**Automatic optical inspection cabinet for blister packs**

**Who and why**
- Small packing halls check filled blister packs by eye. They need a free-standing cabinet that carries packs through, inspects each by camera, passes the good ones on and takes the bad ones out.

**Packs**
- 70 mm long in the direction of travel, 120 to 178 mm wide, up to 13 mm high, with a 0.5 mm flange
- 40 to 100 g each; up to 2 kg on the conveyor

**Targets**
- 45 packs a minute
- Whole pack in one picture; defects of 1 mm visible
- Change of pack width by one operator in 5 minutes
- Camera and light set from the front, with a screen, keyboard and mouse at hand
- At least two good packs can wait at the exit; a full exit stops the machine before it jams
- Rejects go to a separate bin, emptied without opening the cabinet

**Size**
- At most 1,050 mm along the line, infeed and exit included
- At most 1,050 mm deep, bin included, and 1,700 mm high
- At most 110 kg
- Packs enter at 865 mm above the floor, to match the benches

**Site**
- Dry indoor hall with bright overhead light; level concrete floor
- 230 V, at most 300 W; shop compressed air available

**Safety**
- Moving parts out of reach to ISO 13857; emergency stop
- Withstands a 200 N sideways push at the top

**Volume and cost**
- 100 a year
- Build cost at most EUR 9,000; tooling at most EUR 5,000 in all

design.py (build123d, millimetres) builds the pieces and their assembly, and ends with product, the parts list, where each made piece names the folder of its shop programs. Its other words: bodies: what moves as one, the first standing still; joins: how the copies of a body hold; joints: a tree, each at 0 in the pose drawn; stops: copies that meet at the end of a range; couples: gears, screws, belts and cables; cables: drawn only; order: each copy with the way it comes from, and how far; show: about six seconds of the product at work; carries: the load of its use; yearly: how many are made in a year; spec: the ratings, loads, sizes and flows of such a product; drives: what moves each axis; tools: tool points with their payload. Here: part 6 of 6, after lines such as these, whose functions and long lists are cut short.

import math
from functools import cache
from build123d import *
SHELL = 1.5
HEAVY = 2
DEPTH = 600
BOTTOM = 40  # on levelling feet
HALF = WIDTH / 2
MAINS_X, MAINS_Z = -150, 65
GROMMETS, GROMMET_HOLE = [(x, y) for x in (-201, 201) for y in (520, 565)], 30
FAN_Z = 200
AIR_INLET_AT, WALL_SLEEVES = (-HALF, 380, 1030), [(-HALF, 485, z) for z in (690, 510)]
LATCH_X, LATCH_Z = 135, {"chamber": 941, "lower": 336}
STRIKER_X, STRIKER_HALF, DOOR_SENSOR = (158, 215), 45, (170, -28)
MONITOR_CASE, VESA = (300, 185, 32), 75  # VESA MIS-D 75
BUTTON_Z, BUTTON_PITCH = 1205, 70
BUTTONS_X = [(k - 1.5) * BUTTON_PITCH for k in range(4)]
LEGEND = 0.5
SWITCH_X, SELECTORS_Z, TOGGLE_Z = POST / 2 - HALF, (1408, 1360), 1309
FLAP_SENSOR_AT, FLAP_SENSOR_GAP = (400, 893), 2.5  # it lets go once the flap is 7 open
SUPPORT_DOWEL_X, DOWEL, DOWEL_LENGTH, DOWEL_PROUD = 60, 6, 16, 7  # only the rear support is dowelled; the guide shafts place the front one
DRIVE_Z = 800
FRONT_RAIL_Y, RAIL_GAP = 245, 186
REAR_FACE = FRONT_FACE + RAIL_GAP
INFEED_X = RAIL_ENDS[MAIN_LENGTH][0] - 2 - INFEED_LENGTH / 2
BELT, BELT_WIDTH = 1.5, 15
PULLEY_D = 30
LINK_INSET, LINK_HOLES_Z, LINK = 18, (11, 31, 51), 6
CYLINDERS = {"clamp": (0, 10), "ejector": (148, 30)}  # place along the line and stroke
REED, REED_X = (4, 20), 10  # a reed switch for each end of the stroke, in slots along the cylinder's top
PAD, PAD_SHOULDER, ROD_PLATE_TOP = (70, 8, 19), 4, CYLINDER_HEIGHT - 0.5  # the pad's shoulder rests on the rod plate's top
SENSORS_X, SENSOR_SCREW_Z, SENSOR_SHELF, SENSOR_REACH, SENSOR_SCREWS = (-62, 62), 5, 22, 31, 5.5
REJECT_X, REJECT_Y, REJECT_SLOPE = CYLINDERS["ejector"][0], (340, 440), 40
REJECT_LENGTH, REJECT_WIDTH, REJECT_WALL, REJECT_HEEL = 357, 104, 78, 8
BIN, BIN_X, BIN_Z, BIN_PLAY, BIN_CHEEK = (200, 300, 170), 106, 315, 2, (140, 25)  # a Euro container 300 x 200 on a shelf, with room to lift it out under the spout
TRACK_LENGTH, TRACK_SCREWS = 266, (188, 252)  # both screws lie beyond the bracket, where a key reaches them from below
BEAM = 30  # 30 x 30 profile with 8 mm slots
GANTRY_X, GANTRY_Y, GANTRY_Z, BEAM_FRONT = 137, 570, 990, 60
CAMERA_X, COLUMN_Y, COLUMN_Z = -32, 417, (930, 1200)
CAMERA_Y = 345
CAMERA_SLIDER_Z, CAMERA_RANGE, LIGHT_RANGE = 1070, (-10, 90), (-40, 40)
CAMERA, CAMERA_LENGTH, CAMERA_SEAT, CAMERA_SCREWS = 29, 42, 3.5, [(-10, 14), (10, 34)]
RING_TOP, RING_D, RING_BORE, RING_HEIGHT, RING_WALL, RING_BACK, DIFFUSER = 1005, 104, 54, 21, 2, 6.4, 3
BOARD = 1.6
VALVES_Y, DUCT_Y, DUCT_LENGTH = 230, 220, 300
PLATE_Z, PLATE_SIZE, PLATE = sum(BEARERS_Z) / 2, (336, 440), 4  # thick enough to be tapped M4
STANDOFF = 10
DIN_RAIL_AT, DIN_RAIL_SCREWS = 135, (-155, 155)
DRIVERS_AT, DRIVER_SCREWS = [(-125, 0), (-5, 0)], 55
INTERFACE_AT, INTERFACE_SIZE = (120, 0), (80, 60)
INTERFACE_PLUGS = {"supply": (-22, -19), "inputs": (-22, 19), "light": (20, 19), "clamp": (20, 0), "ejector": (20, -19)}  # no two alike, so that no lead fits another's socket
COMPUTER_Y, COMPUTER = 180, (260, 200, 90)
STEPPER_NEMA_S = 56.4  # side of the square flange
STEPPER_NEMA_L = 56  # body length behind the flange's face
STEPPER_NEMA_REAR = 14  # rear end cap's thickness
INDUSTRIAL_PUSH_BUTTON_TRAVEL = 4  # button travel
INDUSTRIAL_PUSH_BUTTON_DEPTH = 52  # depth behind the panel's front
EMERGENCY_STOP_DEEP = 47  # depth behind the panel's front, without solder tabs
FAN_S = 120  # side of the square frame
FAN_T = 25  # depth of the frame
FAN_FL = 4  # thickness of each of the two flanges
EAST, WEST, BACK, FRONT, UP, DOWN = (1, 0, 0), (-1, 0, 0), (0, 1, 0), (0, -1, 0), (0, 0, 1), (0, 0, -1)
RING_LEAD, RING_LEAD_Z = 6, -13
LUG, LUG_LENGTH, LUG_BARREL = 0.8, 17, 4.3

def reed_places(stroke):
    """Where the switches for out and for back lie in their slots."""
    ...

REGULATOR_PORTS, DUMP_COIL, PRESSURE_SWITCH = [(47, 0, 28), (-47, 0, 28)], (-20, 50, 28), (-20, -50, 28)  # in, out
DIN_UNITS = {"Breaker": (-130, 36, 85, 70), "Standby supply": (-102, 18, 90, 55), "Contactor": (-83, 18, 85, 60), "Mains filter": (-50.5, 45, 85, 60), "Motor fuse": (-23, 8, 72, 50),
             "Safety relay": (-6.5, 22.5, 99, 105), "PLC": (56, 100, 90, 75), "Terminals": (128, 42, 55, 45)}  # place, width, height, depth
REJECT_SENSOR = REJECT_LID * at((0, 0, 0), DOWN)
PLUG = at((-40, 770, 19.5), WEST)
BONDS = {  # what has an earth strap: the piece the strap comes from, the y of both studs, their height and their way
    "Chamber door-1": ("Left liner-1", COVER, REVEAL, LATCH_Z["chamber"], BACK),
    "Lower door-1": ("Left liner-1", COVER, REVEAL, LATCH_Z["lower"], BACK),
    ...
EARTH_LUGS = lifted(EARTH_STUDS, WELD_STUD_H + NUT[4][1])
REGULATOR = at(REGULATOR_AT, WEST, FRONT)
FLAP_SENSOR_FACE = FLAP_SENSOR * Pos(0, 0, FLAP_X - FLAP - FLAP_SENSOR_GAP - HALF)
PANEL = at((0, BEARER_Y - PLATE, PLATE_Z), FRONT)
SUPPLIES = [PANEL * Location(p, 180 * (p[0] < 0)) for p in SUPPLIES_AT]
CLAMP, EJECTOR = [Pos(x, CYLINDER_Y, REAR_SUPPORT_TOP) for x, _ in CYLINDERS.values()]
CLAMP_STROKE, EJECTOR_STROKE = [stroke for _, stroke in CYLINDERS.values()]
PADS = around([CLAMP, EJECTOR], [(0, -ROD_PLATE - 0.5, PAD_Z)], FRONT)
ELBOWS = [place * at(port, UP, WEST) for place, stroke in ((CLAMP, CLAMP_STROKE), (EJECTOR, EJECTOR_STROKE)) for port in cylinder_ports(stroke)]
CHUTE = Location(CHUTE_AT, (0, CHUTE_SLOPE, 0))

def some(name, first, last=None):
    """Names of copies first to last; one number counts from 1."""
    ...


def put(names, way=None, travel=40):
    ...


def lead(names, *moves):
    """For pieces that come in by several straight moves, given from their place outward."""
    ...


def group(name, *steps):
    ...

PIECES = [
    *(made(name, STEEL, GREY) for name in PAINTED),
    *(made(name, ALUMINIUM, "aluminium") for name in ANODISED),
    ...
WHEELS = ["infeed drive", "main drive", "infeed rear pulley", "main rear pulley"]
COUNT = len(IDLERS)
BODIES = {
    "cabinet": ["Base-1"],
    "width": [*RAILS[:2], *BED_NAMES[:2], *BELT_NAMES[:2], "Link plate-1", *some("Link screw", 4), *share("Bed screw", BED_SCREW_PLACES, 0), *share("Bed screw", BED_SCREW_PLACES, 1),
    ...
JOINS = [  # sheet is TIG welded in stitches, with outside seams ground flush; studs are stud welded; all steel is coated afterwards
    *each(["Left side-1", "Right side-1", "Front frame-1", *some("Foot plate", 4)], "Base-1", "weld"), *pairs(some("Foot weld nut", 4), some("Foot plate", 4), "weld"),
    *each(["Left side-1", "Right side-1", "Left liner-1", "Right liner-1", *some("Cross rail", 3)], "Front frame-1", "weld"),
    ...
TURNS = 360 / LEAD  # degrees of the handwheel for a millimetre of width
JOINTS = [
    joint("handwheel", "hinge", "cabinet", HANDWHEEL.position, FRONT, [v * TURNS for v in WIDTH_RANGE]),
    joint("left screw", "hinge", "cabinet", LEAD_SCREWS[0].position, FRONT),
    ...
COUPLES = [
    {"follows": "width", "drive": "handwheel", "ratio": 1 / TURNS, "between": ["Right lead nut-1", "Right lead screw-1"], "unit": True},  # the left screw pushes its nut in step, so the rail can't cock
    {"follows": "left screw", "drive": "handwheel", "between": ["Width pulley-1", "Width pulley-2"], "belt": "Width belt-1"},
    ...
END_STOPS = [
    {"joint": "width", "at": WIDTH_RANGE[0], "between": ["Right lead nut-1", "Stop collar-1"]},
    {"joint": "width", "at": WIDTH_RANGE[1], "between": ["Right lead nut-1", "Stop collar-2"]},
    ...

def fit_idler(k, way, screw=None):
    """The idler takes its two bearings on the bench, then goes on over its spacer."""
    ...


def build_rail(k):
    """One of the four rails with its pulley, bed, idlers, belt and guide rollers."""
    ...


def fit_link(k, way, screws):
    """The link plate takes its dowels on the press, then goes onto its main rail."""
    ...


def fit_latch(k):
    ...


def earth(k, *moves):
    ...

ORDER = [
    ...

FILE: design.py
    group("main section",
          *build_rail(1), put([*some("Guide bush", 2), "Left lead nut-1", "Right lead nut-1"], BACK, 50), put(some("Bush screw", 4) + some("Flange screw", 4), BACK),
          put(["Left lead screw-1", "Right lead screw-1"], FRONT, 260), put("Stop collar-1", FRONT, 150), put("Stop collar-2", BACK, 170), put(some("Collar screw", 2), EAST, 15),
          put("Coupling-2", BACK), put("Cross shaft-2", BACK), put("Reject deflector-1", BACK), put(some("Deflector screw", 2), BACK, 20), *fit_link(1, FRONT, (3, 4)),
          group("main rear rail", *build_rail(3), put(some("Sensor bracket", 2), FRONT), put(some("Bracket screw", 4), FRONT, 15), put(some("Photo sensor", 2), UP, 50),
                put(some("Photo sensor nut", 2), UP), put(some("Photo sensor nut", 3, 4), DOWN, 25), *fit_link(2, BACK, (5, 6))),
          put("@main rear rail", BACK, 120), put(some("Guide shaft", 2), FRONT, 400), put(some("Rail spacer", 2), BACK),
          group("rear support", put("Rear support-1"), *(put([f"Screw outer ring-{k}", f"Screw inner ring-{k}"], FRONT, 20) for k in (2, 4))),
          put("@rear support", BACK), put(some("Spacer washer", 2), BACK), put(some("Spacer screw", 2), BACK, 60),
          group("front support", put("Front support-1"), *(put([f"Screw outer ring-{k}", f"Screw inner ring-{k}"], BACK, 20) for k in (1, 3)), *fit_idler(COUNT, FRONT, "Tensioner screw-1"), put("Tensioner nut-1", BACK, 15)),
          put("@front support", FRONT, 80), put(some("Shaft set screw", 2), UP, 15),
          *(put([f"Width pulley-{k}", f"Width pulley screws-{k}"], FRONT, 60) for k in (1, 2)), {"put": ["Width belt-1"], "in_place": "wound"}),  # it goes on with its pulleys
    lead("@main section", (0, 0, DOWEL_PROUD + 1), (-480, 0, 0)),
    *(lead(some("Support screw", *pair), (0, 0, 125), (0, out, 0)) for pair, out in (((1, 2), -150), ((3, 4), 60))),
    put("Handwheel-1", FRONT, 100), put("Handwheel screw-1", UP, 15),
    group("chute", put("Chute bracket-1"), put("Chute-1", UP), *(put([f"Roller track-{k}", f"Track wheels-{k}"], UP) for k in range(1, 5)),
          put(some("Track nut", 4), -CHUTE.x_axis.direction, TRACK_LENGTH), put(some("Track washer", 8), -CHUTE.z_axis.direction), put(some("Track screw", 8), -CHUTE.z_axis.direction),
          put(some("Chute stop", 2), CHUTE.z_axis.direction, 60), put(some("Stop screw", 4), CHUTE.x_axis.direction, 20)),
    put("@chute", EAST, 130), lead("Deck screw-3", (0, 0, 130), (0, -260, 0)), lead("Deck screw-4", (0, 0, 130), (-60, 0, 0), (0, 200, 0)),
    lead("Transfer plate-1", (0, 0, 10), (90, 0, 0)), put(some("Transfer screw", 2), EAST, 20),
    group("flap", put("Exit flap-1"), put("Hinge bush-5", BACK, 10), put("Hinge bush-6", FRONT, 10)), put("@flap", EAST, 60), put("Hinge screw-5", FRONT, 20), put("Hinge screw-6", BACK, 20),
    *(step for k, name in ((2, "Ejector"), (1, "Clamp")) for step in (
        group(f"{name} unit", put([f"{name} cylinder-1", f"{name} rods-1", *some(f"{name} switch", 2)]), put(f"Pad-{k}", FRONT), put(some("Pad screw", 2 * k - 1, 2 * k), FRONT),
              *[put("Pad facing-1", FRONT)] * (k == 1), put(some("Air elbow", 2 * k - 1, 2 * k), UP)),
        *(lead(names, (0, 0, 50), (60 - CYLINDERS[name.lower()][0], 0, 0), (0, 200, 0)) for names in (f"@{name} unit", some("Cylinder screw", 2 * k - 1, 2 * k))))),
    put("Infeed plate-1", WEST, 120), put(some("Deck screw", 2), UP, 15),
    put("Entry guard-1", WEST, 200), put(some("Guard screw", 4), WEST, 20), put("Shutter-1", WEST, 200), put(some("Shutter screw", 2), FRONT, 20),
    group("infeed front rail", *build_rail(0), put("Coupling-1", BACK)), lead("@infeed front rail", (0, LINK + 0.5, 0), (-200, 0, 0)), put(some("Link screw", 2), FRONT, 20),
    group("infeed rear rail", *build_rail(2)), lead("@infeed rear rail", (0, -LINK - 0.5, 0), (-200, 0, 0)), put(some("Link screw", 7, 8), BACK, 20),
    put("Cross shaft-1", BACK, 220), lead("Coupling guard-1", (0, 25, 0), (0, 0, 120)), lead(some("Coupling guard screw", 2), (0, 120, 0), (0, 0, 120)),
    group("shaft guard", put("Shaft guard-1"), put(some("Shaft guard nut", 2), FRONT, 10)), lead("@shaft guard", (0, -25, 0), (0, 0, 120)), put(some("Shaft guard screw", 2), BACK, 20),
    put("Shaft cap-1", UP, 120), put(some("Shaft cap screw", 2), UP, 120),

    group("fascia", put("Fascia-1"), put("Pivot nut-2", UP, 10), put([*some("Weld stud", 7, 10), "Earth stud-3"], BACK, 20), *earth(3, (0, 30, 0)),
          *(put([f"Legend holder-{k}", f"Legend card-{k}"], FRONT) for k in range(1, 5)),
          *(put([f"Button barrel-{k}", f"{name} button-1"], FRONT) for k, name in enumerate(("Start", "Pause", "Reset"), 1)),
          put(["Emergency stop body-1", "Emergency stop head-1"], FRONT), put([*some("Button nut", 3), "Emergency stop nut-1"], BACK),
          put([*some("Button contacts", 3), "Emergency stop contacts-1"], BACK)),
    *(put([f"Selector-{k}", f"Selector knob-{k}"], FRONT, 50) for k in (1, 2)),
    *(lead(names, (0, 60, 0), (60, 0, 0), (0, -120, 0)) for names in (some("Selector nut", 2), ["Toggle switch-1", "Toggle lever-1"])), put("Toggle dial-1", FRONT), put("Toggle nut-1", FRONT),
    put("@fascia", FRONT, 140), put(some("Fascia washer", 4), BACK, 20), put(some("Fascia screw", 2), EAST, 15), put(some("Fascia screw", 3, 4), WEST, 15),
    group("display", put(["Monitor-1", "Screen-1"]), put("Monitor bracket-1", BACK), put(some("Monitor screw", 4), BACK)), put("@display", BACK, 60), put(some("Stud nut", 7, 10), BACK, 15),

    group("chamber door", put("Chamber door-1"), put([*some("Weld stud", 6), "Earth stud-1"], BACK, 25), put("Window-1", BACK), put(some("Window strip", 2), BACK), put(some("Stud nut", 6), BACK), *earth(1, (0, 30, 0)),
          put("Hinge bush-1", DOWN, 10), put("Hinge bush-2", UP, 10), *fit_latch(1)),
    put("@chamber door", FRONT, 60), lead("Hinge screw-1", (0, 0, 100), (0, 60, 0), (0, 0, 100), (0, 580, 0)), put("Hinge screw-2", DOWN, 15),
    *(lead(name, (0, 40, 0), (-60, 0, 0), (0, 580, 0)) for name in ("Latch cam-1", "Cam screw-1")),
    group("lower door", put("Lower door-1"), put("Earth stud-2", BACK, 25), *earth(2, (0, 30, 0)),
          put("Hinge bush-3", DOWN, 10), put("Hinge bush-4", UP, 10), *fit_latch(2)),
    put("@lower door", FRONT, 60), put("Hinge screw-3", UP, 15), lead("Hinge screw-4", (0, 0, -15), (0, 50, 0), (60, 0, 0), (0, 0, 85), (0, -100, 0)),
    *(lead(name, (0, 40, 0), (-60, 0, 0), (0, 0, 305), (0, -120, 0)) for name in ("Latch cam-2", "Cam screw-2")),
    group("drawer", put("Drawer front-1"), put("Drawer pull-1", BACK), put("Drawer tray-1", BACK), put(some("Clinch nut", 21, 22), EAST, 10), put(some("Clinch nut", 23, 24), WEST, 10),
          put("Drawer rail-1", WEST), put("Drawer rail-2", EAST), put(some("Slide screw", 5, 6), WEST, 20), put(some("Slide screw", 7, 8), EAST, 20), put(["Keyboard-1", "Mouse-1"], UP, 60)),
    put("@drawer", FRONT, 350),

    group("hood", put("Hood-1"), put("Hood top-1", UP)), put("@hood", EAST, 60), put(some("Hood screw", 2), FRONT, 20), put(some("Hood screw", 3, 4), BACK, 20),
    group("lower cover", put("Lower rear cover-1"), put("Bin shelf-1", BACK), put("Earth stud-4", FRONT), *earth(4, (0, -30, 0)), put(["Fan frame-1", "Fan rotor-1"], FRONT), put("Fan filter-1", BACK), put(some("Fan screw", 4), BACK, 50),
          lead(some("Fan nut", 2), (0, -6, 0), (-30, 0, 0)), lead(some("Fan nut", 3, 4), (0, -6, 0), (30, 0, 0))),
    group("upper cover", put("Upper rear cover-1"), put("Earth stud-5", FRONT), *earth(5, (0, -30, 0))),
    put("@lower cover", BACK, 60), put("@upper cover", BACK), put(some("Cover screw", 12), BACK, 20),
    lead("Reject bin-1", (0, 0, BIN_CHEEK[1]), (0, 320, 0)), put("Mains plug-1", BACK), put("Sample pack-1", WEST, 480),
]

BLACK, SIGNAL, EARTH, AIR = "black rubber", "grey plastic", "#a8c020 plastic", "clear"


def cable(d, finish, *corners):
    """Straight runs between corners that are rounded to four diameters. A body's name among the corners holds those that follow."""
    body, stops, through = "cabinet", [], []
    for corner in corners:
        if isinstance(corner, str):
            body = corner
        else:
            stops.append((body, Vector(corner)))
    ways = [(b - a).normalized() for (_, a), (_, b) in zip(stops, stops[1:])]
    for (body, point), before, after in zip(stops, ways[:1] + ways, ways + ways[-1:]):
        back = 4 * d * math.tan(math.radians(before.get_angle(after)) / 2)
        for place, way in [(point - before * back, before), (point + after * back, after)][back < 0.01:]:
            through.append([body, [round(v, 2) for v in place], [round(v, 3) for v in way]])
    return {"d": d, "finish": finish, "through": through}


def lane(grommet, k):
    """One of six places round a grommet's bore, or its middle for k = 6."""
    (x, y), r = GROMMETS[grommet], 7.5 if k < 6 else 0
    return x + r * math.cos(math.radians(60 * k)), y + r * math.sin(math.radians(60 * k))


def riser(grommet, k, low, high):
    return [(*lane(grommet, k), z) for z in (low, high)]


def bay(start, level, grommet, k, high):
    """From the top of a unit in the lower bay, over the plate and up through the shelf; on the right it crosses above the reject slide."""
    (x, y, _), (lane_x, lane_y), clear = start, lane(grommet, k), REJECT_X - REJECT_WIDTH / 2 - 12
    from_under, over = [(x, y, 600), (clear, y, 650)] * (x > clear), [(min(x, clear), lane_y, level)] * (lane_x > 0)
    return [start, *from_under, (min(x, clear), y, level), *over, *riser(grommet, k, level, high)]


def top(name, u, y):
    x, _, height, _ = DIN_UNITS[name]
    return x + u, y, PLATE_Z + DIN_RAIL_AT + height / 2


def bottom(name, u, y):
    x, _, height, _ = DIN_UNITS[name]
    return x + u, y, PLATE_Z + DIN_RAIL_AT - height / 2


def arch(start, end, level):
    """Out of one terminal to a height, across, and into the other."""
    return [start, (*start[:2], level), (*end[:2], level), end]


def socket(name):
    u, v = INTERFACE_PLUGS[name]
    return tuple((PANEL * Pos(INTERFACE_AT[0] + u, INTERFACE_AT[1] + v, STANDOFF - PLATE + BOARD)).position)


def from_front(end, y, z):
    """Comes along at height z, at a distance y from the front, and plugs in from there."""
    return [(end[0], y, z), (end[0], y, end[2]), end]


def terminal(supply, k, out=0):
    """The kth screw of a power supply (L, N, earth, two minus, two plus), or a point so far out from it."""
    return tuple((SUPPLIES[supply] * Pos(80 + out, 9.5 * k - 40.75, 19.5)).position)


def to_supply(start, supply, k, y, level):
    x, end_y, z = terminal(supply, k, 26 + 2 * k)
    return [start, (*start[:2], level), (x, y, level), (x, y, z), (x, end_y, z), terminal(supply, k)]


def driver(k, z, y=398):
    return DRIVERS_AT[k][0] + 42, y, PLATE_Z + z


def computer(x):
    return x, COMPUTER_Y + COMPUTER[1] / 2 - 6, BOTTOM + HEAVY + 35


def to_fascia(x, y, z, wall_x, k):
    """Forward along the right wall and across to something behind the fascia."""
    return [(wall_x, y + 40 + 8 * k, z), (x, y + 40 + 8 * k, z), (x, y, z)]


def air_line(k):
    """From a valve's port, behind the rear support, to a cylinder's elbow."""
    end = (ELBOWS[k] * Pos(16, 0, 11)).position
    port, x, y, z = (-GANTRY_X - 16 * (k % 2), VALVES_Y + 22 * (k // 2) - 11), -165 - 5 * k, 496 + 8 * k, 800 + 8 * k
    return cable(4, AIR, (*port, GANTRY_Z + BEAM + 57), (*port, 1131 - 7 * k), (x, y, 1131 - 7 * k), (x, y, z), (end.X - 60, y, z), (end.X - 60, y, end.Z), (end.X - 25, end.Y, end.Z), end)


def reed_lead(k, cylinder, point):
    """From the PLC, up the left corner, along behind both cylinders and into a switch's slot."""
    end, y, z = (cylinder * Pos(*point) * Pos(0, REED[1], REED[0] / 2)).position, GANTRY_Y - 20.5, 836 + 5 * k
    return cable(3, BLACK, *bay(top("PLC", 7 * k - 44, 385), 668 + 5 * k, 0, k, z), (-165, y, z), (end.X, y, z), (end.X, y, end.Z), end)


def through_wall(start, level, sleeve, point):
    """From the top of a unit in the lower bay, over the plate and out through a sleeve to the air unit."""
    (_, y, z), end = WALL_SLEEVES[sleeve], on_regulator(point)
    return cable(3.5, BLACK, *down(start, level), (-175, y, level), (-175, y, z), (end[0], y, z), end)


def lug(k, below=0):
    return tuple((EARTH_LUGS[k] * Pos(LUG_LENGTH + below, 0, LUG_BARREL / 2)).position)


def earth_strap(k, name):
    """Hangs in a loop from the shell, so that a door can swing and a cover can be set aside."""
    start, (x, y, z) = len(BONDS) + k, lug(k)
    body = [name.removesuffix("-1").lower()] * ("door" in name)
    if y > DEPTH / 2:
        return cable(3, EARTH, *arch(lug(start), lug(k), z - 150))
    return cable(3, EARTH, lug(start), lug(start, 20), (-200, 50, z - 90), (-175, 55, z - 115), *body, (x, 36, z - 90), lug(k, 25), lug(k))


def down(start, z):
    return [start, (*start[:2], z)]


def on_regulator(point, out=0):
    return tuple((REGULATOR * Pos(*point) * Pos(out, 0)).position)


MOTOR_LEAD = STEPPER_NEMA_S / 2, FRONT_RAIL_Y - STEPPER_NEMA_L + 0.6 * STEPPER_NEMA_REAR
REEDS = [(place, point) for place, stroke in ((CLAMP, CLAMP_STROKE), (EJECTOR, EJECTOR_STROKE)) for point in reed_places(stroke)]
SENSOR_TAIL, SENSOR_BEND = [tuple((REJECT_SENSOR * Pos(0, 0, z)).position) for z in (-39.5, -54)]
LIGHT_LEAD = CAMERA_X + RING_D / 2, CAMERA_Y, RING_TOP + RING_LEAD_Z
CAMERA_TOP, DUCT_Z, DUCT_END = CAMERA_SLIDER_Z + CAMERA_SEAT + CAMERA_LENGTH, GANTRY_Z + BEAM + 12, DUCT_Y + DUCT_LENGTH / 2


def duct_run(k, lane_x, drop_y, high):
    """Forward along the right wall, through the duct and up out of it."""
    z = DUCT_Z + 7 * k
    return [(lane(2, k)[0], DUCT_END + 40 - 7 * k, z), (lane_x, DUCT_END + 40 - 7 * k, z), (lane_x, drop_y, z), (lane_x, drop_y, high)]


# Mains, 230 V 1.3 A: plug, gland, breaker (10 A), contactor, filter, both supplies. All of it stays in the lower bay.
# Standby rail, 24 V 0.6 A: a small supply behind the breaker, the upper selector, the contactor's coil (0.13 A).
# Earth goes to its stud on the upper bearer, and by straps to doors, fascia and rear covers; the seats of electrical plate, deck and hood are masked bare.
# Motor rail, 24 V 6.5 A: left supply, fuse T4A, safety relay (6 A contacts), dump valve (0.1 A), two drivers (set to 2.8 A a phase, they draw 1.3 A each),
# infeed and main motor (4 x 0.75 mm2).
# Control rail, 24 V 6.5 A: right supply, fused terminals, then computer (2.5 A), monitor (0.4 A), fan (0.2 A), interface board (0.35 A),
# and the PLC (0.7 A with camera, sensors and the safety relay's coil).
# The emergency stop and the two door sensors open the safety relay, which cuts the drivers and vents the air until reset is pressed.
# Camera and ring light stay on, so that they can be set with the door open.
# The flap sensor's second output is the ejector coil's only supply (by the PLC's cable to the interface board), so the ejector can't fire, or stay out, with the flap lifted.
# PLC inputs: start, pause, reset, lower selector, toggle switch (two), safety relay, four reed switches, pressure switch, reject sensor, flap sensor.
# The belts run only with air at 2 bar or more and both cylinders back; a reject that doesn't pass its sensor within a second stops the line.
# Each good pack must lift the flap and let it fall before the next is moved past the ejector. The fourth pack in the chute stays under the flap,
# so a full outfeed or a jam holds both belts, with every pack at its counted place, until packs are taken off.
# PLC outputs: step and direction of both drivers, camera trigger, relay reset, and the interface board's three switches for ring light (0.13 A) and valve coils (0.1 A each).
# Computer: Ethernet to camera and PLC, HDMI to the monitor.
# Air: the shop's line plugs into the regulator; at 2.5 bar it goes on by dump valve, pressure switch and inlet to the valve block, and by two lines to each cylinder.
CABLES = [
    cable(7.2, BLACK, (PLUG * Pos(0, 0, 62)).position, (MAINS_X, PLUG.position.Y, 19.5), (MAINS_X, 720, 19.5), (MAINS_X, 660, MAINS_Z), (MAINS_X, 480, MAINS_Z), (-138, 372, MAINS_Z), bottom("Breaker", -8, 372)),
    cable(4, BLACK, *arch(top("Breaker", -6, 380), top("Contactor", 0, 380), 565)),
    cable(4, BLACK, *arch(top("Breaker", -8, 402), top("Standby supply", 0, 402), 570)),
    cable(3, SIGNAL, *arch(bottom("Standby supply", 0, 378), bottom("Contactor", 0, 404), 436)),
    cable(3.5, SIGNAL, *bay(top("Contactor", 0, 402), 600, 1, 3, SELECTORS_Z[0]), (SWITCH_X, 34, SELECTORS_Z[0])),
    cable(4, BLACK, *arch(bottom("Contactor", 0, 385), bottom("Mains filter", 2, 385), 436)),
    *(cable(5.5, BLACK, *down(top("Mains filter", u, 376), 572), *to_supply((top("Mains filter", u, 0)[0], 312, 572), k, 1, 350, 160)) for k, u in enumerate((-18, -8))),
    cable(3, EARTH, *arch(bottom("Breaker", -8, 384), lug(-1), 436)),
    *(earth_strap(k, name) for k, name in enumerate(BONDS)),
    cable(5, BLACK, *to_supply(bottom("Motor fuse", 0, 378), 0, 5, 356, 298)),
    cable(4, BLACK, *arch(top("Motor fuse", 0, 400), top("Safety relay", 5, 370), 568)),
    cable(5, BLACK, *to_supply(bottom("Terminals", -4, 382), 1, 5, 348, 305)),
    *(cable(4.5, BLACK, *down(bottom("Safety relay", 12 * k - 6, 345), 420), *from_front(driver(k, 32), 345, 420)[1:]) for k in (0, 1)),
    *(cable(4, SIGNAL, *down(bottom("PLC", u, 364), PLATE_Z + 5), (driver(k, 0)[0], 364, PLATE_Z + 5), driver(k, 5)) for k, u in enumerate((-44, 18))),
    cable(4, BLACK, *arch(top("Terminals", -16, 384), top("PLC", 24, 364), 570)),
    cable(4, SIGNAL, *arch(top("PLC", -28, 364), top("Safety relay", 5, 342), 572)),
    through_wall(top("Safety relay", -5, 370), 615, 0, DUMP_COIL),
    through_wall(top("PLC", -18, 364), 607, 1, PRESSURE_SWITCH),
    *(reed_lead(k, *reed) for k, reed in enumerate(REEDS)),
    cable(3, BLACK, *down(top("PLC", -12, 385), SENSOR_BEND[2]), (top("PLC", -12, 0)[0], *SENSOR_BEND[1:]), SENSOR_BEND, SENSOR_TAIL),
    cable(4, BLACK, *down(bottom("Terminals", -14, 382), 430), *from_front(socket("supply"), 350, 430)),
    cable(4, SIGNAL, bottom("PLC", 42, 375), *from_front(socket("inputs"), 375, 430)[1:]),
    cable(5, BLACK, *down(bottom("Terminals", 8, 382), 435), (130, 335, 410), *from_front(computer(90), 320, 150)),
    cable(5.5, "blue plastic", *down(bottom("PLC", 5, 380), 250), *from_front(computer(60), 320, 195)),
    cable(3, BLACK, *arch(top("Terminals", -8, 404), (FAN_S / 2 - 15, DEPTH - FAN_T + FAN_FL / 2, FAN_Z + FAN_S / 2), 596)),
    *(cable(5, BLACK, driver(k, -25 - 10 * k), (driver(k, 0)[0], 325 + 10 * k, PLATE_Z - 25 - 10 * k), (-190 - 8 * k, 325 + 10 * k, PLATE_Z - 25 - 10 * k), (-190 - 8 * k, 380, 420), (-190 - 8 * k, 380, 624 + 8 * k),
            *riser(0, 4 + k, 624 + 8 * k, 780), (lane(0, 4 + k)[0], 460, 780), (-165 + 15 * k, 400 - 30 * k, 780), "width", *ends)  # the bow is slack for the width's range
      for k, ends in enumerate(([(-165, 242, 780), (-205, 242, 798), (-255, 242, 798), (-255, MOTOR_LEAD[1], 784), (INFEED_X + MOTOR_LEAD[0], MOTOR_LEAD[1], 784)],
                                [(-150, MOTOR_LEAD[1], 782), (-MOTOR_LEAD[0], MOTOR_LEAD[1], 782)]))),
    cable(3.5, BLACK, socket("light"), (socket("light")[0], 372, socket("light")[2]), (180, 372, socket("light")[2]), (180, 372, 600), *riser(2, 0, 600, DUCT_Z), *duct_run(0, GANTRY_X - 8, 300, 1150), (58, CAMERA_Y, 1150),
          "light", (56, CAMERA_Y, 1040), (40, *LIGHT_LEAD[1:]), LIGHT_LEAD),
    *(cable(4, BLACK, socket(name), (socket(name)[0], 364 - 8 * k, socket(name)[2]), (188 + 8 * k, 364 - 8 * k, socket(name)[2]), (188 + 8 * k, 364 - 8 * k, 700 + 8 * k),
            (-120 - 8 * k, 364 - 8 * k, 700 + 8 * k), (-120 - 8 * k, lane(1, k)[1], 700 + 8 * k), *riser(1, k, 700 + 8 * k, 1145 + 8 * k), (lane(1, k)[0], 480, 1145 + 8 * k), (-103, VALVES_Y + 22 * k - 11, 1145 + 8 * k), (-103, VALVES_Y + 22 * k - 11, GANTRY_Z + BEAM + 50)) for k, name in enumerate(CYLINDERS)),
    cable(5.5, "blue plastic", computer(30), (30, 440, computer(0)[2]), *riser(2, 1, computer(0)[2], DUCT_Z + 7), *duct_run(1, GANTRY_X, 240, 1260), (CAMERA_X - 5, CAMERA_Y - 40, 1300),
          "camera", (CAMERA_X - 5, CAMERA_Y, CAMERA_TOP + 60), (CAMERA_X - 5, CAMERA_Y, CAMERA_TOP + 6)),
    cable(4, BLACK, *bay(top("PLC", 22, 400), 700, 2, 2, DUCT_Z + 14), *duct_run(2, GANTRY_X + 8, 265, 1250), (CAMERA_X + 20, CAMERA_Y - 30, 1290),
          "camera", (CAMERA_X + 8.5, CAMERA_Y, CAMERA_TOP + 60), (CAMERA_X + 8.5, CAMERA_Y, CAMERA_TOP + 8)),
    *(cable(3, BLACK, *bay(top("PLC", 15 - 7 * k, 400), 706 + 6 * k, 2, 4 + k, z), (side * 22, 500 - 6 * k, z), (side * 22, 464, z), (x, 455, z),
            (x, REAR_FACE - SENSOR_REACH, z), (x, REAR_FACE - SENSOR_REACH, DRIVE_Z + SENSOR_SHELF - 15)) for k, (x, side, z) in enumerate(zip(SENSORS_X, (-1, 1), (778, 783)))),
    cable(4, SIGNAL, *bay(top("Safety relay", 5, 400), 718, 2, 3, 913), (205, 400, 913), (205, 150, 913), (DOOR_SENSOR[0], 100, 913), (DOOR_SENSOR[0], 49, LATCH_Z["chamber"] + DOOR_SENSOR[1])),
    cable(3, BLACK, *bay(top("PLC", 4, 385), 694, 2, 6, FLAP_SENSOR_AT[1]), (194, *FLAP_SENSOR_AT), (FLAP_SENSOR_FACE * Pos(0, 0, -45)).position),
    cable(4, SIGNAL, *arch(top("Safety relay", -5, 342), (205, 290, 308), 590), (DOOR_SENSOR[0], 100, 308), (DOOR_SENSOR[0], 49, LATCH_Z["lower"] + DOOR_SENSOR[1])),
    cable(6, BLACK, computer(0), (0, 480, computer(0)[2] + 10), *riser(3, 0, computer(0)[2] + 10, 1270), *to_fascia(130, SHELL + MONITOR_CASE[2], 1270, lane(3, 0)[0], 0)),
    cable(4, BLACK, *bay(top("Terminals", 8, 404), 724, 3, 1, 1280), *to_fascia(110, SHELL + MONITOR_CASE[2], 1280, lane(3, 1)[0], 1)),
    cable(5, SIGNAL, *bay(top("Safety relay", -5, 400), 700, 3, 5, BUTTON_Z + 14), *to_fascia(BUTTONS_X[3], EMERGENCY_STOP_DEEP - LEGEND, BUTTON_Z + 14, lane(3, 5)[0], 0)),
    *(cable(3.5, SIGNAL, *bay(top("PLC", -8 * k, 400), 706 + 6 * k, 3, 4 - k, BUTTON_Z - 14 + 5 * k), *to_fascia(x - 10, INDUSTRIAL_PUSH_BUTTON_DEPTH - LEGEND, BUTTON_Z - 14 + 5 * k, lane(3, 4 - k)[0], 3 - k)) for k, x in enumerate(BUTTONS_X[:3])),
    *(cable(3.5, SIGNAL, *bay(top("PLC", -40 - 8 * k, 400), 660 - 20 * k, 1, 2 + 2 * k, z), (SWITCH_X, y, z)) for k, (y, z) in enumerate(((34, SELECTORS_Z[1]), (SHELL + 14, TOGGLE_Z)))),
    cable(6, "blue plastic", on_regulator(REGULATOR_PORTS[1]), on_regulator(REGULATOR_PORTS[1], -33), (-270, 545, AIR_INLET_AT[2]), (-270, *AIR_INLET_AT[1:]), (-HALF - 8, *AIR_INLET_AT[1:])),
    cable(6, "blue plastic", (20 - HALF, *AIR_INLET_AT[1:]), (-GANTRY_X - 8, *AIR_INLET_AT[1:]), (-GANTRY_X - 8, VALVES_Y + 58, AIR_INLET_AT[2])),
    *(air_line(k) for k in range(4)),
]

DEGREES_A_MM = 360 / (math.pi * (PULLEY_D + BELT))
WHOLE_PACK = {"camera": -6, "light": 25}


def feed(to, seconds):
    """Both motors run the pack to this place along the line."""
    return {"move": {"pack": -to, "infeed drive": to * DEGREES_A_MM, "main drive": to * DEGREES_A_MM}, "seconds": seconds}


product = {
    "name": "Inline optical inspection cabinet",
    "yearly": 100,
    "pieces": {name: entry for piece in PIECES for name, entry in piece.items()},
    "bodies": BODIES,
    "joins": JOINS,
    "joints": JOINTS,
    "couples": COUPLES,
    "stops": END_STOPS,
    "drives": [
        *({"joint": WHEELS[k - 1], "by": [f"Motor stator-{k}", f"Motor shaft-{k}"], "rated": 0.9, "peak": 1.2, "speed": 1000} for k in (1, 2)),  # running and holding torque; 275 mm/s indexes a pack a second
        *({"joint": name, "by": [f"{name.title()} cylinder-1", f"{name.title()} rods-1"], "rated": 39, "peak": 63, "speed": 200} for name in CYLINDERS),  # at the set 2.5 bar and the regulator's limit of 4, throttled
    ],
    "tools": [{"on": f"Pad-{k}", "at": list((pad * Pos(0, 0, PAD[1])).position), "payload_kg": 0.1} for k, pad in enumerate(PADS, 1)],  # the pads only push a pack; the belts carry it
    "cables": CABLES,
    "order": ORDER,
    "show": [
        {"move": {"handwheel": -8 * TURNS, "camera": 50, "light": -25}, "seconds": 0.6}, {"move": {"handwheel": 0, **WHOLE_PACK}, "seconds": 0.6},
        feed(INFEED_X, 1.2), {"move": {"start": INDUSTRIAL_PUSH_BUTTON_TRAVEL}, "seconds": 0.15}, {"move": {"start": 0}, "seconds": 0.15}, feed(0, 1.2),
        {"move": {"clamp": CLAMP_STROKE}, "seconds": 0.15},
        {"light": True, "seconds": 0.5}, {"move": {"clamp": 0}, "seconds": 0.15}, feed(REJECT_X / 2, 0.3),
        {"move": {"ejector": EJECTOR_STROKE}, "seconds": 0.3},
        {"move": {"ejector": 0}, "seconds": 0.3}, feed(200, 0.5),
    ],
    "carries": [{"on": ["Drawer tray-1"], "newtons": 50}, {"on": ["Main bed-1", "Main bed-2"], "newtons": 20}, {"on": ["Reject bin-1"], "newtons": 30}],
    "spec": {"grams": 95000, "volts": 230, "watts": 300},
}
